**Background**

A toy brand that sells through large retail chains wants a two-wheeled, self-balancing companion robot with a remote control, for children of six and up. It drives, turns and dances, shows moving eyes, plays sounds and answers a touch on the head. The chains reopen prices every year, so the brand wants a toy whose bought parts can come from more than one source.

The maker is a contract toy factory with moulding, painting, printing, sewing and assembly. Its suppliers cover electronics, stampings, die castings, turned parts, springs, rubber, magnets and packaging.

**Goals**

- Balance on two wheels when switched on, and stand unaided when switched off.
- Drive at 0.4 m/s or more on a level indoor floor.
- Play for 1.15 hours at an average of 3.7 W, from a rechargeable 3.7 V supply.
- Recharge from USB type C within 3 hours.
- Have two arms that can be posed.
- Show two animated eyes on a face that looks plain black when dark.

**Constraints**

- Volume: 100,000 sets a year.
- Robot at most 150 mm wide and 210 mm high, balancing or parked.
- Robot and remote together at most 450 g, with cells.
- Toy safety tests: 0.45 N m of torque on an arm, and a 70 N pull on an arm, on the head or on a wheel. Nothing may come off.
- The robot must not run while its charging cable is plugged in.
- The remote takes two AA cells (IEC LR6). Their door opens only with a tool, and its fastener stays in the door.
- Factory cost at most 16 euros a set, unpacked.

# The design

**Design decisions**

**1. Getting off the floor sets the wheel torque**

The robot weighs about 0.3 kg. I estimate its centre of mass at 30 mm above the axle. Switched off, the body leans back 20.5° onto a skid, which puts that centre 30 × sin 20.5° = 10.5 mm behind the axle. The skid's heel touches the floor 32 mm behind the axle, so the robot stands safely. A third wheel would do the same, but adds an axle and a bearing to a part that only has to slide.

To swing upright, the wheels must give 0.3 × 9.81 × 0.0105 = 0.031 N m, or 0.016 N m each. The speed target asks for 0.4 / (π × 0.076) = 1.7 turns a second, or 100 rpm, on 76 mm wheels.

**2. Brushed motor and three moulded gear stages**

The cost aim rules out bought gearmotors. A 130-size brushed motor is a toy-trade standard with many makers. On 3.7 V it runs at 7,800 rpm and stalls at 2.2 mN m.

- Stages of 8:32, 10:34 and 10:36 at module 0.5 give 49:1. The wheel then turns at 159 rpm without load and 130 rpm in use, which is 0.52 m/s.
- Behind 1 ohm of bridge, shunt and fuse, the wheel stalls at about 0.06 N m. It is rated at 0.025 N m against the 0.016 needed.
- The first two stages alone give 13.6:1 and only about 0.019 N m at stall, so almost nothing is left for control.
- Two stages of 7:1 need 28 mm gears. With the motor 11 mm off the axle, their rims would reach 29 mm behind it, and their case would run into the ends of the drive frame, whose plate begins at 23.5 mm. The largest gear here is about 19 mm across.

**3. Half the width, spent piece by piece**

The limit allows 75 mm a side. From the middle outward the design uses 5.5 mm for the motor's tail and encoder, 25 for the motor, 16 for the gear case and lid, 7.5 for the shaft's exit and 12 for the wheel: 66 mm. A 180-size motor, 32 mm long, would leave 2 mm.

One motor lies 11 mm below the axle and the other 11 mm above. Each encoder board can then stand past the middle, beside the other drive's encoder disc. The discs have four vanes. With two sensors and all edges counted, that gives 4 × 4 × 48.96 = 783 counts a wheel turn.

**4. A pull on a wheel must not rest on the gear case's posts**

Each gear case is screwed down by two ears, one to a post on the drive frame and one to a post on the rear shell. The frame's post stands 23.5 mm proud and would see about 35 N of a 70 N pull. At the root that is 35 × 23.5 / 12.2 mm³ = 67 MPa, which ABS does not bear. So two fins on each end wall of the rear shell stand 0.2 to 0.3 mm behind the gear lid. The posts bend by that much, at about 8 MPa on the frame and roughly 20 MPa on the rear shell, where they are shorter. The fins take the rest.

**5. A flat cell between drive and speaker**

Play needs 3.7 W × 1.15 h = 4.26 Wh. A 6 mm pouch cell of 1.2 Ah holds 4.44 Wh, only 4% more, so one slightly below its rating would fall short. I use one 7 mm thick: 1.3 Ah hold 4.81 Wh, 13% more than needed, and weigh 24 g. A round 18650 cell weighs about twice that. At 18 mm thick it would reach 44.5 mm behind the axle, past the speaker's seat at 41.5.

The cell lies on the drive frame's ribs, which are 1.5 mm high to make room for it, with foam squeezed from 3 to 2 mm behind it. Pads on two of the rear shell's screw posts keep it from sliding sideways. The charger gives 0.6 A. USB power turns off the transistor that feeds the robot, so it cannot run on its cable.

**6. Arms posed by hand, head fixed**

A servo in each shoulder would strain the cost aim. Instead, each arm has a flanged peg held between chest and back panel. A rubber ring, squeezed by 20%, gives the friction.

- Pull: the peg's hollow neck has 17 mm², so 70 N gives 4 MPa.
- Torque: the ring slips and a lug meets its stop. There the lug's corner has a lever of 6.2 mm, so 0.45 N m is 73 N, which stresses the lug at about 5 MPa.

The neck does not turn. Its two lugs are clamped between the panels. A 70 N pull on the head puts 35 N on each lug, over 8.8 mm² beside the screw hole: 4 MPa. The head's eight-core lead passes through the neck, so no lead crosses a moving joint.

**7. Eyes that vanish when dark**

A bought display would show its edges and cost more than lamps. Each eye has 16 lamps. Light pipes bring them to 3 mm holes in a black baffle, behind one unbroken smoked visor. The visor passes infrared, so the infrared sensor needs no opening in it. Its lamps and receiver sit in separate closed wells.

**8. A remote with few pieces**

Ten keys are moulded on three frames with spring arms, in place of ten loose caps. The door's screw has a waisted shank, so it stays in the door.

**Making**

At 100,000 sets a year, tools for every plastic piece pay back.

- Shells, panels, arms, neck, baffle, gear cases, frames, hubs and remote: injection-moulded ABS with walls near 1.5 mm, and 2.4 mm in the arms. The body parts on the axle plane, which also splits the shoulder seats, so those need no slides. Arms, neck and wheel discs do need them, and the gear cases and the face's rim need side pins for their screw holes.
- Gears, encoder discs and skid: moulded acetal. Gears and skid need its low friction.
- Visor and eye lens: moulded PC.
- Tyres: moulded TPE, stretched 2% onto the hubs.
- Boards: etched and reflowed FR-4. Cell foam: die cut.
- Bought: motors, lithium and AA cells, speaker, switch, rubber rings, 2 × 16 mm pins, copper foil, battery contacts, and tapping screws of one diameter in two lengths, plus the door's screw.

**Leads**

There are eleven. The supply peaks at 2 × 0.9 A for the motors, 0.3 for the logic and 0.5 for sound, 2.6 A in all, on plugs that bear 3 A.

**Assembly and service**

1. Build both drives: pins, gears, lid, then the motor with its pinion and encoder disc.
2. Build the face, crown and head, with the neck screwed in.
3. Fit button, switch board and front shell to the chest panel.
4. Into the rear shell go skid, back panel, speaker, charging board and cell.
5. Add the drive frame, drives, encoder boards, cover and main board. Plug in and test while open.
6. Lay in arms and neck, and close the body with eight screws from behind.
7. Press on the hubs with their tyres, screw them down and snap on the discs.
8. Build the remote: keys and board into its top, contacts into its back, then four screws, cells and door.

The cell lies behind the drives. Replacing it means taking those out, which I accept for a flat, well-protected pocket.

**Check against the brief**

- Width: met, 132 mm of the 150 allowed.
- Height: met, 183 mm parked and about 187 mm upright, under the limit of 210.
- Mass: met on paper. My estimates run from 377 to 402 g, against 450. Weigh first samples.
- Standing when off: met if the centre of mass is where I estimate it.
- Balancing: torque suffices, control to be tested.
- Speed: 0.52 m/s by calculation, to be tested.
- Play time: to be tested. A new cell gives 1.3 h by calculation, a margin of 13%. A cell that has lost more than about 12% of its capacity with age will miss it. The brief sets no time for an aged cell.
- Charging: 2.2 h at full current, plus the final taper. To be tested.
- No running on the cable: met by the circuit.
- Posable arms: met, 30° each way.
- Black face: to be judged on samples.
- Torque and pull on arm and head: stresses are low in the sections worked out; to be tested.
- Pull on a wheel: to be tested, as it relies on the fins' small gap and, where the disc is gripped, on its four snaps.
- Remote: met, with two AA cells and a captive door screw.
- Sounds and touch: the speaker and a copper foil under the crown are in the design, to be tested.
- More than one source: not shown. The motors are a common size but need a rear shaft and knurled ends, and their bridge is a DRV8411. Find a second maker or an equivalent for each before release.
- Cost: not costed. Price parts, moulding and assembly against the 16 euros before ordering tools. Brushed motors, moulded gears, hand-set arms, lamps for eyes and shared screws serve it.

Two more weak spots remain. The encoder sensors' signal levels are not yet measured. At peak current the 3.3 V rail sags to about 2.9 V, and the chips need 2.7: measure it on a nearly empty cell.

design.py (build123d, millimetres) builds the pieces and their assembly, and ends with product, the parts list, where each made piece names the folder of its shop programs. Its other words: bodies: what moves as one, the first standing still; joins: how the copies of a body hold; joints: a tree, each at 0 in the pose drawn; holds_by: the pair that keeps a setting, or hand, or load; loose: taken away before the rest moves; flexible: thin and springy; stops: copies that meet at the end of a range; couples: gears, screws, belts and cables; rolls: how it runs on the floor; cables: drawn only; order: each copy with the way it comes from, and how far; show: about six seconds of the product at work; along: threaded on before the wire is fixed; beside: lies by the product; limbs: a latch, tab or flap that bends as part of its piece; yearly: how many are made in a year; spec: the ratings, loads, sizes and flows of such a product; turn: leaves its place by turning; drives: what moves each axis; balances: it walks, flies, swims or balances. Part 1 of 3:

FILE: design.py
"""A two-wheeled self-balancing companion robot toy, with its remote."""

import itertools
import math
from functools import cache

from build123d import *


# Moulding and screws
WALL, RIB, DRAFT = 1.5, 1.2, 0.6
SEAM_GAP = 0.2
SCREW_D, PILOT, CLEAR = 2.2, 1.8, 2.4
BOSS_D, WELL_D, NEST = 4.6, 4.9, 1  # a boss nests in the end of the well that its screw comes through
BOARD, LEAD_IN = 1, 0.4

# Body: origin on the axle, z up the torso, -y forward. Parked, it leans back on its skid.
TYRE_R, LEAN = 38, 20.5
BODY_END = 53
EGG_BELT, EGG_TOP, EGG_BOTTOM = 21.5, 97.5, -25
EGG_HALF, EGG_FRONT = 53, 54.5
EGG_BACK = 51
EGG_SIDE_TAPER, EGG_DEPTH_TAPER = 0.25, 0.37
SPOOL_WAIST, SPOOL_END, BLEND = 20.5, 34.7, 3
# Sections of the skin: x at the axle, and how far each fans outward
BODY_SECTIONS = [(0, 0), (2, 1.5), (4, 3), (6.5, 4.4), (9, 5.7), (12, 6.8), (15, 7.7), (18, 8.5), (21, 9.2), (24, 9.8), (27, 10.4),
                 (30, 10.8), (33, 11), (36, 11), (39, 10.5), (42, 9.5), (45, 8), (48, 6), (51, 3.7), (53.5, 1.7), (56, 0)]
# Seam between white and grey: degrees round from the front, height
FRONT_SEAM = [(0, -2.3), (12, -1.4), (22, 1.7), (28, 5.3), (33, 11), (39, 19.8), (44, 27.5), (52, 35.5), (61, 41), (75, 46), (90, 49), (100, 50.6)]
BACK_SEAM = [(80, 47.3), (90, 49), (105, 51.3), (125, 53.5), (150, 54.8), (180, 55.2)]
BODY_SCREWS = [(s * x, y, z) for x, y, z in ((45, -4, -24), (45, -14, 25)) for s in (-1, 1)]
PANEL_SCREWS = [(s * 19.3, -15, 60.5) for s in (-1, 1)]
TAB_HALF, TAB_SCREW_X = 12, 8
CHEST_TAB_Y, CHEST_TAB_Z = -39, 5
BACK_TAB_Y, BACK_TAB_Z = 19.5, 62
BUTTON_Z, BUTTON_W, BUTTON_H, BUTTON_TILT = 63.7, 16.5, 14.1, 24
BUTTON_FACE, BUTTON_SEAT = -32.6, -24.5
SWITCH_BOARD_Y, SWITCH_SCREW_X = -17.5, 12.4
SWITCH_FREE, SWITCH_STROKE, SWITCH_PRELOAD = 5, 1, 0.3  # the button rests pressed so far into the switch's stroke
SWITCH_H, BUTTON_TRAVEL = SWITCH_FREE - SWITCH_PRELOAD, SWITCH_STROKE - SWITCH_PRELOAD
DRAIN = (26, -22.5)  # the pinhole under the belly
SPEAKER_D, SPEAKER_Y, SPEAKER_Z, GRILLE_PITCH = 28, 41.5, 12, 4
CELL = (53, 7, 34)  # pouch 703450, with its protection board at one end
CELL_Z, CELL_RIB_X, FOAM, FOAM_FITTED, FOAM_CORNER = 11, 19, 3, 2, 3
PORT_Y, PORT_Z, PORT_W, PORT_H = 36.5, 41, 30, 10
USB_X, LAMP_X, SLIDE_X = -8, 0, 8
CHARGE_BOARD_Y, CHARGE_SCREWS = 30.6, [(-19.5, 0), (USB_X, -7.7), (20.5, 0)]  # two of them take the plug's push, beside and below the socket
SKID_W, SKID_TOP, SKID_Y, SKID_END, SKID_ROUND, SKID_SCREW_Z = 10, -9, 33, 46, 4, -14.2
SKID_BOTTOM = ((SKID_END - SKID_ROUND) * math.sin(math.radians(LEAN)) + SKID_ROUND - TYRE_R) / math.cos(math.radians(LEAN)) - SKID_ROUND

# Shoulders: z along the pivot, outward
SHOULDER_X, SHOULDER_Z, SHOULDER_TILT = 28, 67, 32  # on the panels' parting, so that these need no slides
ARM_OUTLINE = [(-38, -9), (-33, 0), (-24, 8), (-12, 15.5), (0, 19.5), (12, 17), (19, 5), (17, -9), (6, -19), (-8, -22), (-23, -20), (-33, -15.5)]
ARM_CROWN, ARM_CURVE_ALONG, ARM_CURVE_ACROSS, ARM_T = (-20, -2, 16), 110, 50, 2.4
PEG_D, PEG_NECK, PEG_GROOVE, PEG_FLANGE = 10, 5.5, (-4.6, -2.5), 1.5
RING_CORD, SEAT_D = 1.5, 7.9  # the ring is squeezed by 20%
LUG_R, LUG_W, LUG_TOP, ARM_SWING, ARM_MID = 9, 6.5, 1.2, 30, 26
LUG_PAD_Z, CHEEK = 11.2, 1.3
DECK_Z, DECK_HALF, DECK_HOLE = 73.4, 22.5, 12
LUG_CORNER = Vector(LUG_R, LUG_W / 2).rotate(Axis.Z, ARM_SWING)

# Neck and head: origin at the neck's foot, nodding forward of the torso
NECK_Z, NOD = 85.5, 5
NECK_D, NECK_CONE = 16, 7
NECK_RIBS, NECK_RIB_R = 12, 12
NECK_TOP, NECK_SKIRT, NECK_SCREW_X, NECK_PLAY = 21, 3, 5.2, 0.2  # it stands 10 deep in the head's socket
GATE_STUB, NECK_GATE_Y = 0.5, 7  # room for the stub of a gate on a seating face
NECK_SLOT = (5, 12.4)  # passes the head lead's JST GH plug of 4.15 x 11.25
COLLAR_X, COLLAR_Z, COLLAR_LUG_W, COLLAR_LUG_T = 10.8, 77.8, 7.4, 1.8  # two screws clamp the neck's lugs between chest and back
COLLAR_SCREWS = [(s * COLLAR_X, COLLAR_LUG_T / 2, COLLAR_Z) for s in (-1, 1)]
FACE_Y, HEAD_SEAM, RIM = -36, 24, 2.3
HEAD_BACK = 36.5
HEAD_HALF, HEAD_TOP, HEAD_LOBE, HEAD_ARCH = 57, 63.5, 2.5, 9.7
VISOR = [(0, 54.5), (10, 53.8), (20, 51.8), (30, 47.8), (40, 40.7), (46, 34), (50, 27), (51.8, 19), (50.5, 12.5), (45.5, 7.6),
         (37.5, 5.7), (30, 7.4), (20, 10.2), (10, 12), (0, 12.7)]
RIM_EDGE = [(-13, 70), (-11, HEAD_SEAM), (-11.6, 21), (-15, 18), (-17, 14), (-21, -2)]  # the rim's rear edge, seen from the side
VISOR_Y, PANE_END = FACE_Y + 0.2, max(VISOR)[0] - 0.3
PLATE_Y = VISOR_Y + WALL
LEDGE_Y = PLATE_Y + RIB  # the baffle's black plate backs the whole smoked visor, and lies on the rim's ledge
EYE_BOARD_Y = LEDGE_Y + 5.5
DOT_D, DOT_X, DOT_Z, DOT_PITCH_X, DOT_PITCH_Z, DOT_COLUMNS = 3, 9, 21.6, 4.4, 4, (1, 5, 3, 2, 5)
DOTS = [(s * (DOT_X + i * DOT_PITCH_X), DOT_Z + j * DOT_PITCH_Z) for s in (-1, 1) for i, high in enumerate(DOT_COLUMNS) for j in range(high)]
EYE_Z = DOT_Z + 2 * DOT_PITCH_Z
BOX_W, BOX_H, BOX_CORNER, BOX_PLAY = 61, 27, 3, 0.3  # the baffle's wall round both eyes
PIPE_D, PIPE_GAP, LENS_FEET = 2.1, 1.2, [(s * x, z) for s in (-1, 1) for x, z in ((9, 35.6), (22.2, 35.6), (17.8, 18.7))]
EYE_SCREWS = [(s * 35, 27) for s in (-1, 1)]
EYE_OUTLINE = [(30, 43), (39, 34), (39, 21), (34, 16)]
IR_RECEIVER, IR_LAMPS = (0, 23), [(-2.5, 37), (2.5, 37)]
IR_WINDOW, IR_WELL_W, IR_APART = 5, 13, (29.6, 33.2)  # the receiver's well ends and the lamps' begins at these heights
HEAD_SCREW_Z = 30
RIM_SCREWS = [(s * 44.5, -4) for s in (-1, 1)]
CROWN_SCREWS = [(s * 28, 19) for s in (-1, 1)]
CROWN_SCREW_Z = 38
PAD_W, PAD_L, PAD_Y, FOIL = 30, 16, 2, 0.1

# Drive: z along the axle, outward; x to the rear. The right drive is the left one turned over
MODULE, SHIFT, BACKLASH = 0.5, 0.4, 0.1
STAGES = [(8, 32), (10, 34), (10, 36)]  # 49 to 1
CENTRES = [MODULE * sum(stage) / 2 for stage in STAGES]
MOTOR_AT, FIRST_ANGLE = Vector(0, -11), 18
FIRST_AT = MOTOR_AT + Vector(CENTRES[0], 0).rotate(Axis.Z, FIRST_ANGLE)
SECOND_AT = (FIRST_AT.normalized() * CENTRES[2]).rotate(
    Axis.Z, math.degrees(math.acos((FIRST_AT.length**2 + CENTRES[2] ** 2 - CENTRES[1] ** 2) / (2 * FIRST_AT.length * CENTRES[2]))))
MOTOR_D, MOTOR_FLATS, MOTOR_L, MOTOR_NOSE, MOTOR_TAIL, SHAFT_D = 20, 15, 25, 6, 10, 2  # 130 can
MOTOR_Z, CRADLE_Z, LID_Z = 30.5, 20, 45
CRADLE_DRAFT, CRUSH_D, CRUSH, CRUSH_ANGLE = 1.3, 1, 0.04, 35  # four ribs in the cradle, that grip the can
FIRST_Z, SECOND_Z, OUTPUT_Z, GEARS_END, END_PLAY = 34, 37, 40.8, 44.6, 0.15
PIN_D, PIN_L, PIN_Z, PIN_PLAY = 2, 16, 31.5, 0.1
PINION_Z, PINION_L, PINION_HUB_D, PINION_HUB, ENCODER_HUB = 32.3, 5.7, 5.6, 1.4, 2.7
PRESS, KNURL = 0.02, 0.04  # the plain shaft stretches a bore by 1%; its knurls bite only in the thick hubs
CASE_SCREWS = [(20.5, -4.5), (-9, 9)]
EARS, EAR_Z, EAR_T, EAR_EDGE = (17, -21.2), 35.5, 2, 2.8  # each gear case is screwed down by two ears
EAR_SCREWS = [(s * EAR_Z, s * y) for s in (1, -1) for y in EARS]
FIN_Z, FIN_T, FIN_PLAY, FIN_RAMP = 11.5, 0.9, 0.4, 7  # two fins behind each gear lid take a pull on the wheel
INNER_JOURNAL, INNER_SHAFT, OUTER_JOURNAL, JOURNAL_Z, RUNNING = 3.6, 4.6, 9.4, 35.5, 0.15
NOSE_D, NOSE_END, PIN_BOSS_END = 12.5, BODY_END + 0.1, 48.4
HEX, HEX_Z, HEX_END, HEX_PRESS = 8, 55, 60.5, 0.08
ENCODER_Z, ENCODER_R, ENCODER_VANES, ENCODER_BOARD_Z = 0.6, 7, 4, -3
FRAME_Y, COVER_Y, MAIN_BOARD_Y = 23.5, -12.5, -19
FRAME_SCREWS = [(s * x, z) for s in (-1, 1) for x, z in ((26, -10), (30, 14))]
COVER_SCREWS = [(s * 14, s * 11) for s in (-1, 1)]
FRAME_POSTS = COVER_SCREWS + [(x, z) for x, z in EAR_SCREWS if z > 0]
MAIN_SCREWS = [(s * x, z) for s in (-1, 1) for x, z in ((26, -10), (16, 36))]
MAIN_OUTLINE = [(20, 52), (20, 31), (13, 29), (13, 22), (30, 21), (30, -14)]
FRAME_BACK, CELL_RISE = FRAME_Y + WALL, 1.5
CELL_Y = FRAME_BACK + CELL_RISE
TENON, ENCODER_HALF = 6, 7
GUIDE_W, GUIDE_PLAY, GUIDE_FUNNEL = 2.5, 0.1, 1.2

# Wheels
HUB_Z, TYRE_Z, TYRE_W, TYRE_SEAT, TREAD = 54, 55.2, 6, 34.5, 72
TYRE_BORE = 0.98 * TYRE_SEAT  # stretched by 2% on its seat; the tread is drawn as fitted
DISC_Z, DISC_R, DISC_CROWN = TYRE_Z + TYRE_W, 36, 66
SNAPS, SNAP_W, SNAP_T, SNAP_R, BARB, CATCH_Z = 4, 5, 1.1, 32.9, 0.7, TYRE_Z - 0.15
WHEEL_ANGLE = -6

# Sockets and wire pads, on each board's own x and y
MAIN_PLUGS = {"left motor": (24.5, 16.5), "right motor": (-24.5, 16.5), "left encoder": (-14, 16.5), "right encoder": (14, 16.5),
              "supply": (24.5, 8), "speaker": (-24.5, 8), "button": (-14.5, 47.5), "head": (0, 31.8)}
CHARGE_PLUGS = {"cell": (14, -6.5), "out": (1, -6.5)}
EYE_PLUG, TOUCH_PLUG = (0, 31), (0, 39)
SWITCH_PLUG, ENCODER_PLUG, REMOTE_PLUG = (0, -7.5), (16, 0), (-41, 6)
# The cores of the leads that have a plug at each end, pin for pin
SUPPLY_LEAD, HEAD_LEAD = "VBAT GND", "+3V3 GND EYE_DATA EYE_CLOCK EYE_LATCH IR_TX IR_RX TOUCH"

# Remote: x to the right, y up its face, z from its back. Outlines are the right half.
REMOTE_OUTLINE = [(17, 27), (21.5, 24), (27, 28.5), (54.5, 21.5), (62.5, -12), (45.5, -27), (41, -25.5), (36, -28), (13, -20.5)]
REMOTE_BEVEL = [(16.5, 24.5), (21.5, 21.5), (27, 25.5), (51.5, 18), (56.5, -9.5), (43.5, -22), (40.5, -23.5), (37, -25), (13, -18.7)]
REMOTE_FACE = [(17.5, 22.8), (21.5, 14), (26.5, 23.3), (49.5, 16), (54, -8), (37.5, -23), (15, -11.5), (12, -17.3)]
REMOTE_SPLIT, REMOTE_SHOULDER, REMOTE_DECK, REMOTE_TOP, REMOTE_DRAFT = 14, 22.5, 26, 27, 1.5
REMOTE_SCREWS = [(s * x, y) for s in (-1, 1) for x, y in ((45.5, 12), (47, -11))]
REMOTE_BOARD_Z, REMOTE_BOARD = 17.6, [(30, 21), (50, 16), (52, -10), (46, -17)]
KEY_Z, KEY_TOP, KEY_ARM, KEY_PIN = 22.5, 28.2, 1, 1.6
KEY_SWITCH, KEY_GAP, KEY_STROKE, KEY_BOTTOM = 1.6, 0.25, 0.15, 0.7  # the switch's height, play above it, its stroke, and a stem's travel to the stop
KEY_CORNER, ARROW_CORNER, ARROW_FLANK = 1.3, 2.4, 30
DIMPLE_D, DIMPLE_Y = 4, 8
ARROW_X, ARROW_HUB, ARROW_CRANK = 35, 14.5, 4.6
ARROW = [(-12.8, 1.6), (12.8, 1.6), (7.5, 11.2), (0, 18.2), (-7.5, 11.2)]
ARROW_FEET = [(s * x, y, s * angle) for s in (-1, 1) for x, y, angle in ((7.8, 2.2, 0), (3.2, 14.2, -43))]
FUNCTION_KEYS = {"mode": [(-3.4, 13), (3.4, 13), (5, 20), (-5, 20)], "dance": [(-7.3, -12.3), (7.3, -12.3), (9.3, -3.8), (-9.3, -3.8)],
                 "volume": [(7, 10.7), (13.7, 10.7), (16, 18.2), (9.3, 18.2)], "patrol": [(-13.7, 10.7), (-7, 10.7), (-9.3, 18.2), (-16, 18.2)],
                 "music": [(3, -0.5), (11, -0.5), (13, 6.8), (5, 6.8)], "program": [(-11, -0.5), (-3, -0.5), (-5, 6.8), (-13, 6.8)]}
FUNCTION_PINS = [(0, 8.75), (0, 0.2)]
# Each key's spring arm, from its pin along a gap between the keys
FUNCTION_ARMS = {"mode": [FUNCTION_PINS[0], (-6.1, 12.4), (-6.1, 17.5), (-4, 17.5)], "volume": [FUNCTION_PINS[0], (6.1, 12.4), (6.1, 17.5), (9.6, 17.5)],
                 "patrol": [FUNCTION_PINS[0], (-7.4, 8.75), (-12, 8.75), (-12, 11.2)], "music": [FUNCTION_PINS[0], (3.3, 8.75), (11, 8.75), (11, 6.3)],
                 "dance": [FUNCTION_PINS[1], (2.4, -2.15), (10.2, -2.15), (11, -3.1), (11, -7), (8, -7)],
                 "program": [FUNCTION_PINS[1], (-2.4, -2.15), (-9.5, -2.15), (-9.5, 0)]}
AA_D, AA_L = 14.3, 50.3  # IEC LR6, in a bay for 14.5 x 50.5
BAY_L, BAY_W, BAY_Y, AA_Z, DOOR_SCREW_X, DOOR_TAB = 58, 30.4, 3, 8.8, 35, 4.6
DOOR_SINK, DOOR_CUP, DOOR_WAIST = 2, 6.9, 2.5  # the door's screw lies flush in a cup, and stays in it by its waist
AA_ROWS = [BAY_Y - 7.6, BAY_Y + 7.6]
CONTACT_W, BUTTON_REACH = 12.4, 2.2
TONGUE_Y, TONGUE_W, TONGUE_BARB, TONGUE_CATCH = 13, 2, 0.6, 13.5  # each contact's barb snaps into a window of the bay's end wall, at that height
CONTACT_Y, SPRING_REACH = (BAY_W - 0.3 - CONTACT_W) / 2, BAY_L - AA_L - BUTTON_REACH
REMOTE_AT, REMOTE_TURN = (140, 30), -25

BODY = Location((0, 0, TYRE_R), (-LEAN, 0, 0))
NECK = Location((0, 0, NECK_Z), (NOD, 0, 0))
HEAD = BODY * NECK
SIDES = {"left": 1, "right": -1}
DRIVE = {s: Location(Plane((0, 0, 0), (0, 1, 0), (s, 0, 0))) for s in (1, -1)}
SHOULDER = {s: Location(Plane((s * SHOULDER_X, 0, SHOULDER_Z), (0, s, 0), Vector(s, 0, 0).rotate(Axis.Y, -s * SHOULDER_TILT))) for s in (1, -1)}
ARROWS = [Pos(-ARROW_X, 0), Pos(ARROW_X, 0) * Rot(0, 0, 90)]
X, Y, Z = Vector(1, 0, 0), Vector(0, 1, 0), Vector(0, 0, 1)


# ---------------------------------------------------------------- features


def slope(degrees):
    return math.tan(math.radians(degrees))


def pin(start, way, length, d, draft=DRAFT):
    """A round feature, d across at its start, that widens by its draft."""
    plane = Plane(Vector(start), z_dir=way)
    return Solid.make_cone(d / 2, d / 2 + length * slope(draft), length, plane) if draft else Solid.make_cylinder(d / 2, length, plane)


def blade(start, way, length, across, w, h, draft=DRAFT):
    """A rib or block, w (along across) by h at its start, that widens by its draft."""
    grow = 2 * length * slope(draft)
    root = Plane(Vector(start) + way * length, across, -way)
    return Solid.extrude_taper(Face.make_rect(w + grow, h + grow, root), -way * length, draft)


def outline(points, radius=0):
    face = Face(Wire.make_polygon(points))
    face = face if face.normal_at().Z > 0 else Face(Wire.make_polygon(points[::-1]))
    return face.fillet_2d(radius, face.vertices()) if radius else face


def both_halves(half):
    return half + [(-x, y) for x, y in half[::-1]]


def grown(ring, by):
    """A clockwise polygon with every side moved outward."""
    out = []
    for k, p in enumerate(ring):
        a, b = ((Vector(q) - Vector(r)).normalized().rotate(Axis.Z, 90) for r, q in ((ring[k - 1], p), (p, ring[(k + 1) % len(ring)])))
        out.append(tuple(Vector(p) + (a + b) * (by / (1 + a.dot(b))))[:2])
    return out


def middle(points):
    return tuple(sum(p[k] for p in points) / len(points) for k in (0, 1))


def facing_front(y):
    """x across, y up, and z toward the front."""
    return Plane((0, y, 0), X, -Y)


def facing_back(y):
    return Plane((0, y, 0), -X, Y)


def one(shapes):
    return shapes[0].fuse(*shapes[1:]) if len(shapes) > 1 else shapes[0]


def inside(skin, features):
    """Bosses and ribs, ended within the wall."""
    return [solid for feature in features for solid in (feature & skin).solids()]


def well(at, way, length, nest=NEST):
    """The tube that carries a screw down to its boss, and the holes in it; way points to where the screw comes from."""
    at = Vector(at)
    holes = [pin(at + way * WALL, way, length, WELL_D), pin(at - way, way, 3, CLEAR, 0)]
    socket = [pin(at, -way, 2, BOSS_D + 0.2), pin(at - way * (nest - LEAD_IN), -way, 1, BOSS_D + 0.2, 40)]
    return pin(at - way * nest, way, length, WELL_D + 2 * RIB), holes + (socket if nest else [])


def pilot(at, way, depth):
    return pin(Vector(at) - way, way, depth + 1, PILOT, -DRAFT)


# ---------------------------------------------------------------- the body's skin


def torso(x, y, z, side):
    """Distance outside the egg and the spool, blended; side is -1 in front of the parting and 1 behind it."""
    up = z - EGG_BELT
    full = 2 + 0.8 * ((EGG_TOP - z) / (EGG_TOP - EGG_BOTTOM)) ** 2 + 0.4 * (side > 0)
    half, deep = EGG_HALF - EGG_SIDE_TAPER * up, (EGG_BACK if side > 0 else EGG_FRONT) - EGG_DEPTH_TAPER * up
    across = (abs(x / half) ** full + abs(y / deep) ** full) ** (1 / full)
    egg = 40 * (math.hypot(across, up / ((EGG_TOP if up > 0 else EGG_BOTTOM) - EGG_BELT)) - 1)
    spool = math.hypot(y, z) - SPOOL_WAIST - (SPOOL_END - SPOOL_WAIST) * abs(x / BODY_END) ** 1.8
    blend = BLEND / (1 + (x / 48) ** 8)
    return min(egg, spool) - blend * math.log1p(math.exp(-abs(egg - spool) / blend)) + slope(1.5) * side * y


def on_torso(start, way, side, under=0):
    """Where a line from inside meets the skin, or the surface that lies so far under it."""
    start, way, near, far = tuple(start), tuple(way), 0, 90
    for _ in range(22):
        reach = (near + far) / 2
        p = out = [s + reach * w for s, w in zip(start, way)]
        if under:
            normal = [torso(*(c + 0.01 * (i == k) for k, c in enumerate(p)), side) - torso(*p, side) for i in range(3)]
            out = [c + under * n / math.hypot(*normal) for c, n in zip(p, normal)]
        near, far = (reach, far) if torso(*out, side) < 0 else (near, reach)
    return Vector(p)


def to_wall(x, y, z, side):
    """How deep a hole may go from there, and leave most of the wall."""
    return abs(on_torso((x, 0, z), Y * side, side, WALL + 0.5).Y - y)


def torso_section(foot, fan, side, under):
    up = Z.rotate(Axis.Y, fan)
    low, high = (on_torso((foot, -2 * side, 0), up * k, side) for k in (-1, 1))
    start = (low + high) / 2
    tall = (high - low).length / 2 / abs(on_torso(start, Y * side, side).Y)
    turns = [k * math.pi / 24 for k in range(25)]
    return [on_torso(start, (up * tall * math.cos(t) + Y * side * math.sin(t)).normalized(), side, under) for t in turns]


@cache
def torso_half(side, under=0):
    """The front or rear half of the body as a solid. One that lies under the skin runs past the parting."""
    rows = [torso_section(*section, side, under) for section in BODY_SECTIONS]
    rows = [[Vector(-p.X, p.Y, p.Z) for p in row] for row in rows[:0:-1]] + rows
    skin = Solid.make_loft([Wire([Edge.make_spline(row, parameters=list(range(len(row)))), Edge.make_line(row[-1], row[0])]) for row in rows])
    end, past, tip = BODY_END - under, -side * 1.8 * bool(under), BODY_END - under - 70 * slope(1)
    between_wheels = outline([(-end, past), (end, past), (tip, 70 * side), (-tip, 70 * side)]).moved(Pos(0, 0, -50))
    return (skin & Solid.extrude(between_wheels, Z * 160)).solid()


@cache
def torso_room(side):
    """What bosses and ribs may fill: up to the middle of the wall, and not past the parting."""
    return torso_half(side, WALL / 2).split(Plane.XZ, Keep.TOP if side < 0 else Keep.BOTTOM)


@cache
def above_seam(side, lift):
    rows = [(-a, z) for a, z in FRONT_SEAM[:0:-1]] + FRONT_SEAM if side < 0 else BACK_SEAM + [(360 - a, z) for a, z in BACK_SEAM[-2::-1]]
    rails = [Edge.make_spline([(-Y * r).rotate(Axis.Z, a) + Z * (z + lift + (50 - r) * slope(1)) for a, z in rows], parameters=[a for a, _ in rows]) for r in (6, 75)]
    return Solid.extrude(Face.make_surface_from_curves(*rails), Z * 120)


@cache
def torso_wall(side):
    """A half shell of even wall, open for the neck."""
    return (torso_half(side) - torso_half(side, WALL)).split(Plane(NECK), Keep.BOTTOM)


def seam_tab(side, y, z, seam_z):
    """A grey shell's leg and tab, that reach up behind the white panel"""
    leg = (blade((0, y - side * WALL, seam_z + 1.1), Y * side, 25, X, 2 * TAB_HALF, 5) & torso_room(side)) - above_seam(side, -SEAM_GAP / 2)
    tab = Solid.make_box(2 * TAB_HALF - 1, WALL, z + 4.5 - seam_z, Plane((0.5 - TAB_HALF, y - WALL * (side > 0), seam_z - 1)))
    return [leg, tab.cut(*(pin((s * TAB_SCREW_X, y - 3, z), Y, 6, CLEAR, 0) for s in (-1, 1)))]


def guide_ribs(side, places):
    """Ribs at the parting whose tips guide the other half"""
    ribs = []
    for start, way in places:
        at = on_torso(start, way, side, WALL)
        normal = Vector(*(torso(*(at + step * 0.01), side) - torso(*at, side) for step in (X, Y * 0, Z))).normalized()
        ribs += inside(torso_room(side), [blade(at - normal * 0.3, Y * side, 30, normal, 4, 1)])
        ribs.append(blade(at - normal * 1.3 - Y * side * 2, Y * side, 2.2, normal, 1.9, 0.94))
    return ribs


def shoulder_seat(side, s):
    """Half of the web that a shoulder's ring runs in. Two cheeks tie it to the wall, and stop the arm's lug"""
    low, high = PEG_GROOVE
    way, room, tall = X * s * side, 2 * (LUG_CORNER.Y + LUG_CORNER.X * slope(DRAFT) + 0.03), 14
    foot, floor = low + 0.25, high - 0.25
    seat = blade((0, 0, foot + tall / 2), way, 30, Y, room + 2 * CHEEK, tall) - blade((0, 0, floor + tall / 2), way, 30, Y, room, tall, -DRAFT)
    bores = [pin((0, 0, low - 1), Z, 4, SEAT_D, 0), pin((0, 0, high), Z, 12, PEG_D + 0.3, 0)]
    return SHOULDER[s] * seat, [SHOULDER[s] * bore for bore in bores]


def shoulder_deck(side):
    """Half of the deck that ties the two shoulder seats together. The head's lead passes through its middle"""
    return blade((0, 0, DECK_Z), Y * side, 30, X, 2 * DECK_HALF, 1, 0.5) - pin((0, 0, DECK_Z - 2), Z, 4, DECK_HOLE, 0)


def neck_lug(s, width=COLLAR_LUG_W):
    """One of the two lugs that hang from the neck, in the neck's frame"""
    eye = (NECK.inverse() * Pos(s * COLLAR_X, 0, COLLAR_Z)).position
    return blade(eye - Z * 3.2, Z, 18, X, width, COLLAR_LUG_T, 0.5)


def collar_posts(side, d, tie):
    """The bosses or wells that close on the neck's lugs, each tied to the deck"""
    posts = {s: pin((s * COLLAR_X, 0, COLLAR_Z), Y * side, 30, d) + blade((s * COLLAR_X, 0, DECK_Z + 1.3), Y * side, 30, X, tie, 2.6, 0.5) for s in (-1, 1)}
    return [post - NECK * neck_lug(s, 2 * COLLAR_X) for s, post in posts.items()]


def axle_holes():
    """The two shells close round the gear lids' noses, and take the wheels' load from them."""
    return [pin(X * s * (BODY_END - 3), X * s, 5, NOSE_D + 0.1, 0) for s in (-1, 1)]


def make_front_shell():
    with BuildPart() as shell:
        add(torso_wall(-1) - above_seam(-1, -SEAM_GAP / 2))
        add(inside(torso_room(-1), [pin(at, -Y, 30, BOSS_D) for at in BODY_SCREWS]))
        add(seam_tab(-1, CHEST_TAB_Y, CHEST_TAB_Z, FRONT_SEAM[0][1] - 0.3))
        add([pilot(at, -Y, to_wall(*at, -1) - 1) for at in BODY_SCREWS] + axle_holes(), mode=Mode.SUBTRACT)
        add(pin((DRAIN[0], -5, DRAIN[1]), -Y, 25, 1.2, 0), mode=Mode.SUBTRACT)
    return shell.part


def skid_outline(grow=0, top=SKID_TOP):
    """A slot in the plane of the skid's foot, from its top down to its heel."""
    with BuildSketch(facing_back(SKID_Y)) as sketch:
        with Locations((0, (top + SKID_BOTTOM) / 2)):
            SlotOverall(top - SKID_BOTTOM + 2 * grow, SKID_W + 2 * grow, rotation=90)
    return sketch.sketch.face()


def skid_pocket(grow):
    """The pocket that the skid stands in, or the wall round it. It leaves room for the stub of the skid's gate."""
    face = skid_outline(grow + 0.15 + 20 * slope(1), SKID_TOP + 0.5).moved(Pos(0, 20, 0))
    return Solid.extrude_taper(-face, -Y * (20 + grow), 1)


def port_bay(grow):
    return blade((0, PORT_Y - grow, PORT_Z), Y, 15, X, PORT_W + 2 * grow, PORT_H + 2 * grow, 2)


def lid_fin(s, z):
    """A rib on the body's end wall that backs a gear lid. Its ramp leads the drive in."""
    face = Vector(s * (LID_Z + WALL + FIN_PLAY), 0, z)
    deep = BODY_END - abs(face.X)
    fin = blade(face + X * s * deep / 2, Y, 40, X, deep, FIN_T)
    return fin.split(Plane(face + Y * FIN_RAMP, z_dir=X * s * FIN_RAMP + Y * (deep - 2 * WALL)), Keep.TOP)


def make_rear_shell():
    wells = [well(at, Y, 70) for at in BODY_SCREWS]
    bed = CELL_Y + CELL[1] + FOAM_FITTED
    posts = [(x, FRAME_BACK, z) for x, z in FRAME_SCREWS] + [(-x, CHARGE_BOARD_Y, PORT_Z + y) for x, y in CHARGE_SCREWS] + [(x, 0, z) for x, z in EAR_SCREWS if z < 0]
    cell_ribs = [one([blade((s * CELL_RIB_X, bed, CELL_Z), Y, 25, X, 1, CELL[2] + 1)]
                     + [blade((s * CELL_RIB_X, CELL_Y + 0.3, CELL_Z + k * (CELL[2] / 2 + 1.3)), Y, 30, X, 4, 1.6) for k in (-1, 1)]) for s in (-1, 1)]
    # Pads on the drive frame's upper screw posts, that stop the cell's ends
    cell_ribs += [blade((s * (CELL[0] / 2 + 1.3), CELL_Y + 0.3, FRAME_SCREWS[1][1]), Y, 30, X, 1.6, 3) for s in (-1, 1)]
    speaker_seat = Vector(0, SPEAKER_Y, SPEAKER_Z)
    ring = pin(speaker_seat - Y * 2, Y, 16, SPEAKER_D + 2.4).cut(pin(speaker_seat, -Y, 3, SPEAKER_D + 0.1), pin(speaker_seat - Y, Y, 16, SPEAKER_D - 1.6, -DRAFT))
    grille = [Vector(0, 0, 0)] + [(X * GRILLE_PITCH * n).rotate(Axis.Y, k * 60 / n) for n in (1, 2) for k in range(6 * n)]
    with BuildPart() as shell:
        add(torso_wall(1) - above_seam(1, -SEAM_GAP / 2))
        add(inside(torso_room(1), [pin(at, Y, 30, BOSS_D) for at in posts] + cell_ribs + [ring, port_bay(WALL), skid_pocket(WALL)]))
        add([tube - (pin(Vector(at[0], 0, at[2]), Y, 80, 20, 0) - torso_half(1, WALL / 2)) for (tube, _), at in zip(wells, BODY_SCREWS)])
        add(inside(torso_room(1), [lid_fin(s, k * FIN_Z) for s in (-1, 1) for k in (-1, 1)]))
        add(seam_tab(1, BACK_TAB_Y, BACK_TAB_Z, BACK_SEAM[-1][1] - 0.6))
        add(guide_ribs(1, [((s * 15, 0, 0), -Z) for s in (-1, 1)] + [((0, 0, 42), X * s) for s in (-1, 1)]))
        add([hole for _, holes in wells for hole in holes] + [port_bay(0), skid_pocket(0)] + axle_holes(), mode=Mode.SUBTRACT)
        add([pilot(at, Y, min(to_wall(*at, 1), 17)) for at in posts] + [pin((0, SKID_Y - 3, SKID_SCREW_Z), Y, 4, CLEAR, 0)], mode=Mode.SUBTRACT)
        add([pin(speaker_seat + at + Y, Y, 15, 1.8, 0) for at in grille], mode=Mode.SUBTRACT)
        with BuildSketch(facing_back(PORT_Y - WALL - 0.5)):
            with Locations((USB_X, PORT_Z), (SLIDE_X, PORT_Z)):
                Rectangle(9.8, 5.4)  # USB type C receptacle, 8.94 wide, and slide switch; the bay takes a plug's grip of 12.35 x 6.5
            with Locations((LAMP_X, PORT_Z)):
                Circle(1)
        extrude(amount=3, mode=Mode.SUBTRACT)
    return shell.part


def button_shape(grow, y):
    with BuildSketch(facing_front(y)) as sketch:
        with Locations((0, BUTTON_Z)):
            Ellipse(BUTTON_W / 2 + grow, BUTTON_H / 2 + grow)
    return sketch.sketch.face()


def button_barrel(grow, y, length, draft=1.5):
    """From y to the front, narrowing by its draft."""
    return Solid.make_loft([button_shape(grow, y).outer_wire(), button_shape(grow - length * slope(draft), y - length).outer_wire()], ruled=True)


def make_chest_panel():
    seats = [shoulder_seat(-1, s) for s in (-1, 1)]
    bosses = PANEL_SCREWS + [(s * TAB_SCREW_X, CHEST_TAB_Y, CHEST_TAB_Z) for s in (-1, 1)] + [(s * SWITCH_SCREW_X, SWITCH_BOARD_Y, BUTTON_Z) for s in (-1, 1)]
    sleeve = button_barrel(1.3, BUTTON_SEAT, 15, -1.5)
    with BuildPart() as panel:
        add(torso_wall(-1) & above_seam(-1, SEAM_GAP / 2))
        add(inside(torso_room(-1), [pin(at, -Y, 25, BOSS_D) for at in bosses] + [sleeve, shoulder_deck(-1)] + collar_posts(-1, BOSS_D, 1) + [web for web, _ in seats]))
        add([pilot(at, -Y, to_wall(*at, -1)) for at in bosses + COLLAR_SCREWS] + [bore for _, bores in seats for bore in bores], mode=Mode.SUBTRACT)
        add(button_barrel(0.27, BUTTON_SEAT + 1, 16), mode=Mode.SUBTRACT)
    return panel.part


def make_back_panel():
    seats = [shoulder_seat(1, s) for s in (-1, 1)]
    wells = [well(at, Y, 60) for at in PANEL_SCREWS]
    bosses = [(s * TAB_SCREW_X, BACK_TAB_Y, BACK_TAB_Z) for s in (-1, 1)]
    # Ribs that tie each long screw well up to the deck, and out to the shoulder's seat
    ties = [blade((x + math.copysign(1, x) * out, 0, z + up), Y, 35, X, w, h, 0.5) for x, _, z in PANEL_SCREWS for out, up, w, h in ((-1.5, 8, 1, 10), (6.2, -2.2, 7.6, 1))]
    with BuildPart() as panel:
        add(torso_wall(1) & above_seam(1, SEAM_GAP / 2))
        add(inside(torso_room(1), [pin(at, Y, 25, BOSS_D) for at in bosses] + [shoulder_deck(1), *ties] + collar_posts(1, WELL_D + 2 * RIB, 4.4) + [web for web, _ in seats]))
        add([tube - (pin(Vector(at[0], 0, at[2]), Y, 80, 10, 0) - torso_half(1, WALL / 2)) for (tube, _), at in zip(wells, PANEL_SCREWS)])
        add([hole for _, holes in wells for hole in holes] + [bore for _, bores in seats for bore in bores], mode=Mode.SUBTRACT)
        add([pilot(at, Y, to_wall(*at, 1)) for at in bosses] + [hole for at in COLLAR_SCREWS for hole in well(at, Y, 30, 0)[1]], mode=Mode.SUBTRACT)
    return panel.part


def button_face(under=0):
    return Plane((0, BUTTON_FACE + under, BUTTON_Z), X, (-Y).rotate(Axis.X, -BUTTON_TILT))


def make_power_button():
    with BuildPart() as button:
        add(button_barrel(0, BUTTON_SEAT, 14).split(button_face(), Keep.BOTTOM))
        fillet(button.faces().filter_by(button_face())[0].edges(), 0.6)
        extrude(button_shape(1.3, BUTTON_SEAT), -RIB)
        add(button_barrel(-RIB, BUTTON_SEAT + 2, 16).split(button_face(WALL), Keep.BOTTOM), mode=Mode.SUBTRACT)
        add(pin((0, SWITCH_BOARD_Y - SWITCH_H, BUTTON_Z), -Y, 15, 2.4).split(button_face(WALL / 2), Keep.BOTTOM))
    return button.part


def make_skid():
    """Its heel carries the parked robot"""
    foot, room, length = skid_outline((SKID_END - SKID_Y - SKID_ROUND) * slope(1)), skid_outline(-WALL), SKID_END - SKID_Y
    with BuildPart() as skid:
        extrude(foot, length, taper=1)
        fillet(skid.faces().sort_by(Axis.Y)[-1].edges(), SKID_ROUND)
        hollow = Solid.extrude_taper(room, Y * (length - WALL), 1)
        add(hollow.fillet(SKID_ROUND - WALL, hollow.faces().sort_by(Axis.Y)[-1].edges()), mode=Mode.SUBTRACT)
        add(pin((0, SKID_Y, SKID_SCREW_Z), Y, length - 1, BOSS_D - 0.4))
        add(pilot((0, SKID_Y, SKID_SCREW_Z), Y, length - 2), mode=Mode.SUBTRACT)
    return skid.part


# ---------------------------------------------------------------- arms


def arm_dome(under):
    """The flipper's face is a piece of a ring, more curved across than along."""
    x, y, z = ARM_CROWN
    return Solid.make_torus(ARM_CURVE_ALONG - ARM_CURVE_ACROSS, ARM_CURVE_ACROSS - under, Plane((x, y, z - ARM_CURVE_ALONG), -Z, Y))


def lug_outline(grow, z):
    """The stop lug tapers from the peg's full width"""
    half = [(1, PEG_D / 2 - 0.15 + grow), (LUG_R + grow, LUG_W / 2 + grow)]
    return outline(half + [(x, -y) for x, y in half[::-1]]).moved(Pos(0, 0, z) * Rot(0, 0, 180 - ARM_MID))


@cache
def make_left_arm():
    low, high = PEG_GROOVE
    with BuildPart() as arm:
        with BuildSketch():
            with BuildLine():
                Spline(*ARM_OUTLINE, periodic=True)
            make_face()
        extrude(amount=25)
        add(arm_dome(0), mode=Mode.INTERSECT)
        add(arm_dome(ARM_T), mode=Mode.SUBTRACT)
        fillet(arm.faces().sort_by(SortBy.AREA)[-2:].sort_by(Axis.Z)[-1].edges(), 0.9)
        add(pin((0, 0, high), Z, 20, PEG_D) & arm_dome(ARM_T / 2))
        add([pin((0, 0, low), Z, high - low, PEG_NECK, 0), pin((0, 0, low), -Z, PEG_FLANGE, PEG_D, 0)])
        extrude(lug_outline(0, high), LUG_TOP - high)
        add(Solid.extrude(lug_outline(0.15, LUG_PAD_Z), Z * 5) & arm_dome(ARM_T / 2))  # a flat over the lug, for the slide that forms it
        add(pin((0, 0, ARM_CROWN[2] - 4.5), -Z, 18, 2.6), mode=Mode.SUBTRACT)
    return arm.part


def make_right_arm():
    with BuildPart() as arm:
        add(mirror(make_left_arm(), Plane.YZ, mode=Mode.PRIVATE))
    return arm.part


# ---------------------------------------------------------------- neck and head


def neck_ring(z, under=0, size=1, at=None):
    """The torso's outline at that height of the neck, shrunk to size and set at another height."""
    plane, points = Plane(NECK), []
    for k in range(24):
        way = plane.x_dir * math.cos(k * math.pi / 12) + plane.y_dir * math.sin(k * math.pi / 12)
        p = plane.to_local_coords(on_torso(plane.from_local_coords((0, 0, z)), way, 1 if way.Y > 0 else -1, under))
        points.append(Vector(p.X * size, p.Y * size, z if at is None else at))
    return Wire([Edge.make_spline(points, periodic=True, parameters=list(range(25)))])


def neck_circle(d, z):
    return Wire([Edge.make_spline([(X * d / 2).rotate(Axis.Z, 15 * k) + Z * z for k in range(24)], periodic=True, parameters=list(range(25)))])


def collar_holes():
    return [pin((NECK.inverse() * Pos(x, 0, z)).position - Y * 2, Y, 4, CLEAR + 0.1, 0) for x, _, z in COLLAR_SCREWS]


def make_neck():
    fit = WALL + 0.1
    cap = Solid.make_loft([neck_ring(0), neck_ring(0, 0, 0.78, NECK_CONE / 2 + 0.3), neck_circle(NECK_D - 0.6, NECK_CONE + 0.4)])
    room = [neck_ring(0, fit + RIB, 1.01, -NECK_SKIRT - 1), neck_ring(0, fit + RIB, 1, 0.4), neck_circle(NECK_D - 2 * WALL + 0.5, NECK_CONE - 1.2),
            neck_circle(NECK_D - 2 * WALL - 0.05, NECK_TOP + 1)]
    with BuildPart() as neck:
        add(pin((0, 0, NECK_TOP), -Z, NECK_TOP - 3, NECK_D))
        chamfer(neck.faces().sort_by(Axis.Z)[-1].edges(), LEAD_IN)
        add(cap)
        add(Solid.make_loft([neck_ring(-NECK_SKIRT, fit), neck_ring(0, fit, 1, -0.7), neck_ring(0, fit)], ruled=True))  # the cap sits on the panels' rim, and the oval skirt is caught under it
        for k in range(NECK_RIBS):
            way = X.rotate(Axis.Z, 360 * (k + 0.5) / NECK_RIBS)
            root, foot = way * (NECK_D / 2 - 0.5) + Z * (NECK_CONE + 1.3), max(cap.find_intersection_points(Axis(way * NECK_RIB_R, Z)), key=lambda hit: hit[0].Z)[0]
            rib = blade((root + foot) / 2 + Z * 2, -Z, 4.5, way, NECK_RIB_R - NECK_D / 2 + 1, 0.9, 2)
            add(rib.split(Plane(root, z_dir=(foot - root).cross(Z.cross(way))), Keep.BOTTOM))
        add(Solid.make_loft(room, ruled=True), mode=Mode.SUBTRACT)
        add([neck_lug(s).split(Plane.XY.offset(1), Keep.BOTTOM) + (neck_lug(s) & cap.moved(Pos(0, 0, -0.5))) for s in (-1, 1)])
        add([pin((s * NECK_SCREW_X, 0, NECK_TOP - 8), Z, 8, BOSS_D - 0.2) for s in (-1, 1)])
        add([pilot((s * NECK_SCREW_X, 0, NECK_TOP), -Z, 9) for s in (-1, 1)] + collar_holes(), mode=Mode.SUBTRACT)
    return neck.part


def bean(grow=0):
    """The visor's outline, grown all round."""
    return grown(VISOR + [(-x, z) for x, z in VISOR[-2:0:-1]], grow)


def bean_face(grow, y):
    return facing_front(y) * Face(Wire([Edge.make_spline([Vector(p) for p in bean(grow)[::-1]], periodic=True)]))


def head_section(y):
    def size(face, full, crest, power, swell=2):
        """Swells from the face to its crest, then closes to the back."""
        if y < crest:
            return full + (face - full) * ((crest - y) / (crest - FACE_Y)) ** swell
        return full * (1 - ((y - crest) / (HEAD_BACK - crest)) ** power) ** (1 / power)

    face = bean(RIM)
    (_, top), (half, mid), (lobe_x, lobe), (_, arch) = (face[k] for k in (0, 7, 10, 14))
    new_half = size(half, HEAD_HALF, -6, 3.2)
    new_top = HEAD_SEAM + size(top - HEAD_SEAM, HEAD_TOP - HEAD_SEAM, -6, 3)
    new_lobe = HEAD_SEAM - size(HEAD_SEAM - lobe, HEAD_SEAM - HEAD_LOBE, -19, 1.4, 1)
    new_arch = HEAD_SEAM - size(HEAD_SEAM - arch, HEAD_SEAM - HEAD_ARCH, -16, 1.8, 1)
    new_mid = HEAD_SEAM - (HEAD_SEAM - mid) * max((y + 11) / (FACE_Y + 11), 0) ** 2

    def height(x, z):
        if z >= mid:
            return new_mid + (z - mid) * (new_top - new_mid) / (top - mid)
        return new_lobe + (z - lobe) * ((new_mid - new_lobe) / (mid - lobe) if abs(x) > lobe_x else (new_arch - new_lobe) / (arch - lobe))

    return [Vector(x * new_half / half, y, height(x, z)) for x, z in face]


@cache
def head_skin(under=0):
    stations = [-38, -33, -28, -23, -18, -13, -8, -3, 2, 7, 12, 17, 21.5, 25.5, 29, 31.8, 33.8, 35.2, 36, 36.3]
    rows = []
    for y in stations:
        row, ahead = head_section(y), head_section(y - 0.01)
        inward = [(p - q).cross(row[(k + 1) % len(row)] - row[k - 1]).normalized() for k, (p, q) in enumerate(zip(row, ahead))]
        row = [p + way * under for p, way in zip(row, inward)]
        if y == stations[0]:
            row = [Vector(p.X, y, p.Z) for p in row]
        if y == stations[-1]:
            row = [Vector(p.X, y - under, p.Z) for p in ahead]
        rows.append([p - Y * (p.Z - HEAD_SEAM) * slope(1.5) * max(y, 0) / HEAD_BACK for p in row[14:] + row[:14]])  # the back leans in by its draft
    run = [0]
    for a, b in zip(rows[0], rows[0][1:] + rows[0][:1]):
        run.append(run[-1] + (b - a).length)
    return Solid.make_loft([Wire([Edge.make_spline(row, periodic=True, parameters=run)]) for row in rows])


def behind_rim(shift):
    edge = [Vector(-70, y + shift, z) for y, z in RIM_EDGE]
    corners = [edge[-1], Vector(-70, 60, edge[-1].Z), Vector(-70, 60, edge[0].Z), edge[0], edge[1]]
    curve = Edge.make_spline(edge[1:])
    return Solid.extrude(Face(Wire([curve, *(Edge.make_line(a, b) for a, b in zip(corners, corners[1:]))])), X * 140)


@cache
def head_wall():
    return (head_skin() - head_skin(WALL)) & behind_rim(SEAM_GAP / 2)


def head_depth(x, y, z):
    """From there up to the inside of the crown."""
    return max(p.Z for face in head_skin(WALL).faces() for p, _ in face.find_intersection_points(Axis((x, y, z), Z))) - z - 1


def make_head_upper_shell():
    bosses = [(x, y, HEAD_SCREW_Z + WALL) for x, y in RIM_SCREWS] + [(x, y, CROWN_SCREW_Z) for x, y in CROWN_SCREWS]
    with BuildPart() as shell:
        add(head_wall().split(Plane.XY.offset(HEAD_SEAM), Keep.TOP))
        add(inside(head_skin(WALL / 2), [pin(at, Z, 35, BOSS_D) for at in bosses]))
        add([pilot(at, Z, head_depth(*at)) for at in bosses], mode=Mode.SUBTRACT)
    return shell.part


def neck_socket(grow):
    return pin((0, 0, NECK_TOP + grow), -Z, NECK_TOP - 6, NECK_D + NECK_PLAY + 2 * grow)


def make_head_lower_shell():
    wells = [well((x, y, HEAD_SCREW_Z), -Z, 35, 0) for x, y in RIM_SCREWS] + [well((x, y, CROWN_SCREW_Z), -Z, 35) for x, y in CROWN_SCREWS]
    # Ribs that carry a push on the head from the screw wells and the floor to the neck's socket
    ends = [Vector(at) for at in RIM_SCREWS + CROWN_SCREWS + [(0, HEAD_BACK), (0, -16.5)]]
    ribs = [blade(end / 2 + Z * (NECK_TOP + 1), -Z, NECK_TOP, end.normalized(), end.length, 0.95, 0.5) for end in ends]
    with BuildPart() as shell:
        add(head_wall().split(Plane.XY.offset(HEAD_SEAM), Keep.BOTTOM))
        add(inside(head_skin(WALL / 2), [tube for tube, _ in wells] + [neck_socket(WALL), *ribs]))
        add([hole for _, holes in wells for hole in holes] + [neck_socket(0), pin((0, NECK_GATE_Y - 0.3, NECK_TOP), Z, GATE_STUB, 2.6, 0)], mode=Mode.SUBTRACT)
        with BuildSketch(Plane.XY.offset(NECK_TOP)):
            RectangleRounded(*NECK_SLOT, 0.6)
            with GridLocations(2 * NECK_SCREW_X, 0, 2, 1):
                Circle(CLEAR / 2)
        extrude(amount=WALL, mode=Mode.SUBTRACT)
    return shell.part


def pane(y):
    """The visor's outline, with a flat at one end that leaves room for the stub of a gate"""
    return bean_face(0, y).split(Plane.YZ.offset(PANE_END), Keep.BOTTOM)


def eye_box(grow, y):
    with BuildSketch(facing_front(y)) as sketch:
        with Locations((0, EYE_Z)):
            RectangleRounded(BOX_W + 2 * grow, BOX_H + 2 * grow, BOX_CORNER + grow)
    return sketch.sketch.face()


def make_visor_rim():
    back = LEDGE_Y + WALL
    room = head_skin(WALL).split(facing_front(back), Keep.BOTTOM)
    lug_z = HEAD_SCREW_Z + WALL / 2
    with BuildPart() as rim:
        add(head_skin().split(facing_front(FACE_Y), Keep.BOTTOM))
        fillet(rim.faces().sort_by(Axis.Y)[0].edges(), 1)
        add([behind_rim(-SEAM_GAP / 2), room], mode=Mode.SUBTRACT)
        extrude(bean_face(0.15, LEDGE_Y), 4, mode=Mode.SUBTRACT)
        # Two tongues, which the head's front screws clamp between the shells
        for x, y in RIM_SCREWS:
            add(blade((x, y + 3.5, lug_z), -Y, y + 4 - back, X, 7, WALL - 0.06, 0.5))
            add(blade((x * 1.17, -14, lug_z), -Y, -13.5 - back, X, 10, WALL - 0.1, 0.5) & head_skin(WALL / 2))
            add(pin((x, y, HEAD_SCREW_Z - 1), Z, 4, CLEAR, 0), mode=Mode.SUBTRACT)
        # The eye board's screws draw the baffle onto the ledge, against two sleeves
        add([pin((x, EYE_BOARD_Y, z), -Y, EYE_BOARD_Y - back + 0.5, WELL_D + 2.1) for x, z in EYE_SCREWS])
        add([pin((x, LEDGE_Y, z), Y, EYE_BOARD_Y - LEDGE_Y, WELL_D) for x, z in EYE_SCREWS], mode=Mode.SUBTRACT)
        extrude(eye_box(BOX_PLAY, back), WALL, mode=Mode.SUBTRACT)
    return rim.part


def make_visor():
    """A smoked window in one piece: black until a dot lights behind it, and open to infrared."""
    with BuildPart() as visor:
        extrude(pane(PLATE_Y), WALL)
    return visor.part


def make_eye_lens():
    """A light pipe from each lamp to its dot, on a web that passes between the infrared wells and stands on the board"""
    back, (low, high) = LEDGE_Y + RIB, IR_APART
    with BuildPart() as lens:
        with BuildSketch(facing_front(LEDGE_Y)) as web:
            add(facing_front(LEDGE_Y).to_local_coords(eye_box(-RIB - BOX_PLAY, LEDGE_Y)))
            for z, align in ((low + BOX_PLAY, Align.MAX), (high - BOX_PLAY, Align.MIN)):
                with Locations((0, z)):
                    RectangleRounded(IR_WELL_W + 2 * BOX_PLAY, BOX_H, 0.5, align=(Align.CENTER, align), mode=Mode.SUBTRACT)
        extrude(web.sketch, -RIB)
        add([pin((x, LEDGE_Y, z), -Y, RIB - 0.05, DOT_D - 0.2, -4) for x, z in DOTS])
        add([pin((x, back, z), Y, EYE_BOARD_Y - PIPE_GAP - back, PIPE_D, -3) for x, z in DOTS])
        add([pin((x, EYE_BOARD_Y - 0.05, z), -Y, EYE_BOARD_Y - back, RIB, 2) for x, z in LENS_FEET])
    return lens.part

def make_baffle():
    """Masks the visor but for the dots. The infrared lamps and the receiver have a closed well each, from the board to the visor"""
    high, (low, top) = EYE_BOARD_Y - LEDGE_Y, IR_APART
    with BuildPart() as baffle:
        extrude(pane(LEDGE_Y), RIB)
        extrude(eye_box(0, LEDGE_Y), -high, taper=DRAFT)
        extrude(eye_box(0.1 - RIB, EYE_BOARD_Y), high, taper=DRAFT, mode=Mode.SUBTRACT)
        for near, far in ((low, EYE_Z - BOX_H / 2 + 0.1), (top, EYE_Z + BOX_H / 2 - 0.1)):
            at, length = (0, EYE_BOARD_Y, (near + far) / 2), abs(far - near)
            add(blade(at, -Y, high, X, IR_WELL_W - 0.1, length) - blade(at, -Y, high, X, IR_WELL_W - 2.1, length - 2, -DRAFT))
        add([pin((x, EYE_BOARD_Y - 0.1, z), -Y, high, BOSS_D) for x, z in EYE_SCREWS])
        add([pilot((x, EYE_BOARD_Y, z), -Y, high + 0.6) for x, z in EYE_SCREWS], mode=Mode.SUBTRACT)
        with BuildSketch(facing_front(LEDGE_Y)):
            with Locations(*DOTS, *IR_LAMPS):
                Circle(DOT_D / 2)
            with Locations(IR_RECEIVER):
                Circle(IR_WINDOW / 2)
        extrude(amount=RIB, mode=Mode.SUBTRACT)
    return baffle.part


def make_touch_pad():
    patch = Solid.make_box(PAD_W, PAD_L, 20, Plane((-PAD_W / 2, PAD_Y - PAD_L / 2, HEAD_TOP - 15))) & head_skin(WALL)
    with BuildPart() as pad:
        add(Solid.extrude(patch.faces().sort_by(Axis.Z)[-1].moved(Pos(0, 0, -0.02)), -Z * FOIL))
    return pad.part


# ---------------------------------------------------------------- drive


def gear_outline(teeth, shift):
    """Involute teeth at 20 degrees, the first along x."""
    pitch, pressure = MODULE * teeth / 2, math.radians(20)
    base, root, tip = pitch * math.cos(pressure), pitch - MODULE * (1.25 - shift), pitch + MODULE * (1 + shift - 0.15 * (teeth < 12))
    thick = MODULE * (math.pi / 2 + 2 * shift * math.tan(pressure)) - BACKLASH * (shift < 0)

    def flank(r, hand, k):
        roll = math.acos(min(base / r, 1))
        half = thick / 2 / pitch + math.tan(pressure) - pressure - math.tan(roll) + roll
        return (X * r).rotate(Axis.Z, 360 * k / teeth + hand * math.degrees(half))

    foot, edges = max(base, root), []
    radii = (foot, 0.55 * foot + 0.45 * tip, tip)
    for k in range(teeth):
        rise, fall = [flank(r, -1, k) for r in radii], [flank(r, 1, k) for r in radii[::-1]]
        gap = [fall[-1], *([flank(root, 1, k), flank(root, -1, k + 1)] if base > root else []), flank(foot, -1, k + 1)]
        edges += [Edge.make_three_point_arc(*rise), Edge.make_line(rise[-1], fall[0]), Edge.make_three_point_arc(*fall)]
        edges += [Edge.make_line(a, b) for a, b in zip(gap, gap[1:])]
    return Face(Wire(edges))


def make_pinion():
    with BuildPart() as pinion:
        extrude(gear_outline(STAGES[0][0], SHIFT), PINION_L)
        add(pin((0, 0, 0), Z, PINION_HUB, PINION_HUB_D, 0))  # the hub ties the teeth together, and takes the shaft's knurl
        add(pin((0, 0, 0), Z, PINION_L, SHAFT_D - PRESS, 0), mode=Mode.SUBTRACT)
    return pinion.part


def compound_gear(wheel, pinion, width, length):
    with BuildPart() as gear:
        extrude(gear_outline(wheel, -SHIFT), width)
        extrude(gear_outline(pinion, SHIFT), length)
        add(pin((0, 0, 0), Z, length, PIN_D + PIN_PLAY, 0), mode=Mode.SUBTRACT)
    return gear.part


def make_first_gear():
    return compound_gear(STAGES[0][1], STAGES[1][0], SECOND_Z - FIRST_Z - 0.5, OUTPUT_Z - FIRST_Z - 0.4)


def make_second_gear():
    return compound_gear(STAGES[1][1], STAGES[2][0], OUTPUT_Z - SECOND_Z - 1, GEARS_END - SECOND_Z)


def hexagon(flats):
    with BuildSketch(Plane.XY.offset(HEX_Z)) as sketch:
        RegularPolygon(flats / 2, 6, major_radius=False)
    return Solid.extrude_taper(sketch.sketch.face(), Z * (HEX_END - HEX_Z), DRAFT)


def make_output_gear():
    with BuildPart() as gear:
        extrude(gear_outline(STAGES[2][1], -SHIFT).moved(Pos(0, 0, OUTPUT_Z)), GEARS_END - OUTPUT_Z)
        add(pin((0, 0, MOTOR_Z + 0.6), Z, JOURNAL_Z - MOTOR_Z - 0.6, INNER_JOURNAL))
        add(pin((0, 0, JOURNAL_Z), Z, OUTPUT_Z - JOURNAL_Z, INNER_SHAFT))
        add(pin((0, 0, HEX_Z), -Z, HEX_Z - GEARS_END, OUTER_JOURNAL))
        add(hexagon(HEX))  # 8 mm hexagon drive
        chamfer(gear.faces().sort_by(Axis.Z)[-1].edges(), LEAD_IN)
        add([pilot((0, 0, HEX_END), -Z, 15), pin((0, 0, MOTOR_Z), Z, 13, 1.8, -DRAFT)], mode=Mode.SUBTRACT)
    return gear.part


def make_encoder_disc():
    with BuildPart() as disc:
        with BuildSketch():
            Circle(ENCODER_R)
            with PolarLocations(0, ENCODER_VANES):
                Polygon(*((X * r).rotate(Axis.Z, k * 90 / ENCODER_VANES) for r, k in ((3.2, -1), (8, -1), (8, 1), (3.2, 1))), align=None, mode=Mode.SUBTRACT)
        extrude(amount=1)
        add(pin((0, 0, ENCODER_HUB), -Z, 2.5, 4.2))
        add(pin((0, 0, 0), Z, ENCODER_HUB, SHAFT_D - PRESS, 0), mode=Mode.SUBTRACT)
    return disc.part


def case_outline(grow, z):
    """The gear case's wall, drawn taut round gears and screws."""
    rounds = [((0, 0), 11.4), (tuple(MOTOR_AT)[:2], 6.5), (tuple(FIRST_AT)[:2], 10.4), (CASE_SCREWS[0], 2.6), (tuple(SECOND_AT)[:2], 10.9), (CASE_SCREWS[1], 2.6)]
    rounds = [(Vector(*at, z), r + grow) for at, r in rounds]
    ways = []
    for (a, ra), (b, rb) in zip(rounds, rounds[1:] + rounds[:1]):
        ways.append((b - a).normalized().rotate(Axis.Z, -math.degrees(math.acos((ra - rb) / (b - a).length))))
    edges = []
    for k, (at, r) in enumerate(rounds):
        ahead, reach = rounds[(k + 1) % len(rounds)]
        edges += [Edge.make_three_point_arc(at + ways[k - 1] * r, at + (ways[k - 1] + ways[k]).normalized() * r, at + ways[k] * r),
                  Edge.make_line(at + ways[k] * r, ahead + ways[k] * reach)]
    return Face(Wire(edges))


def motor_outline(grow, z):
    with BuildSketch(Plane((MOTOR_AT.X, MOTOR_AT.Y, z))) as sketch:
        Circle(MOTOR_D / 2 + grow)
        Rectangle(2 * MOTOR_D, MOTOR_FLATS + 2 * grow, mode=Mode.INTERSECT)
    return sketch.sketch.face()


def ear_holes():
    return [pin((-EAR_T - 0.1, y, EAR_Z), X, EAR_T + 0.2, CLEAR, 0) for y in EARS]
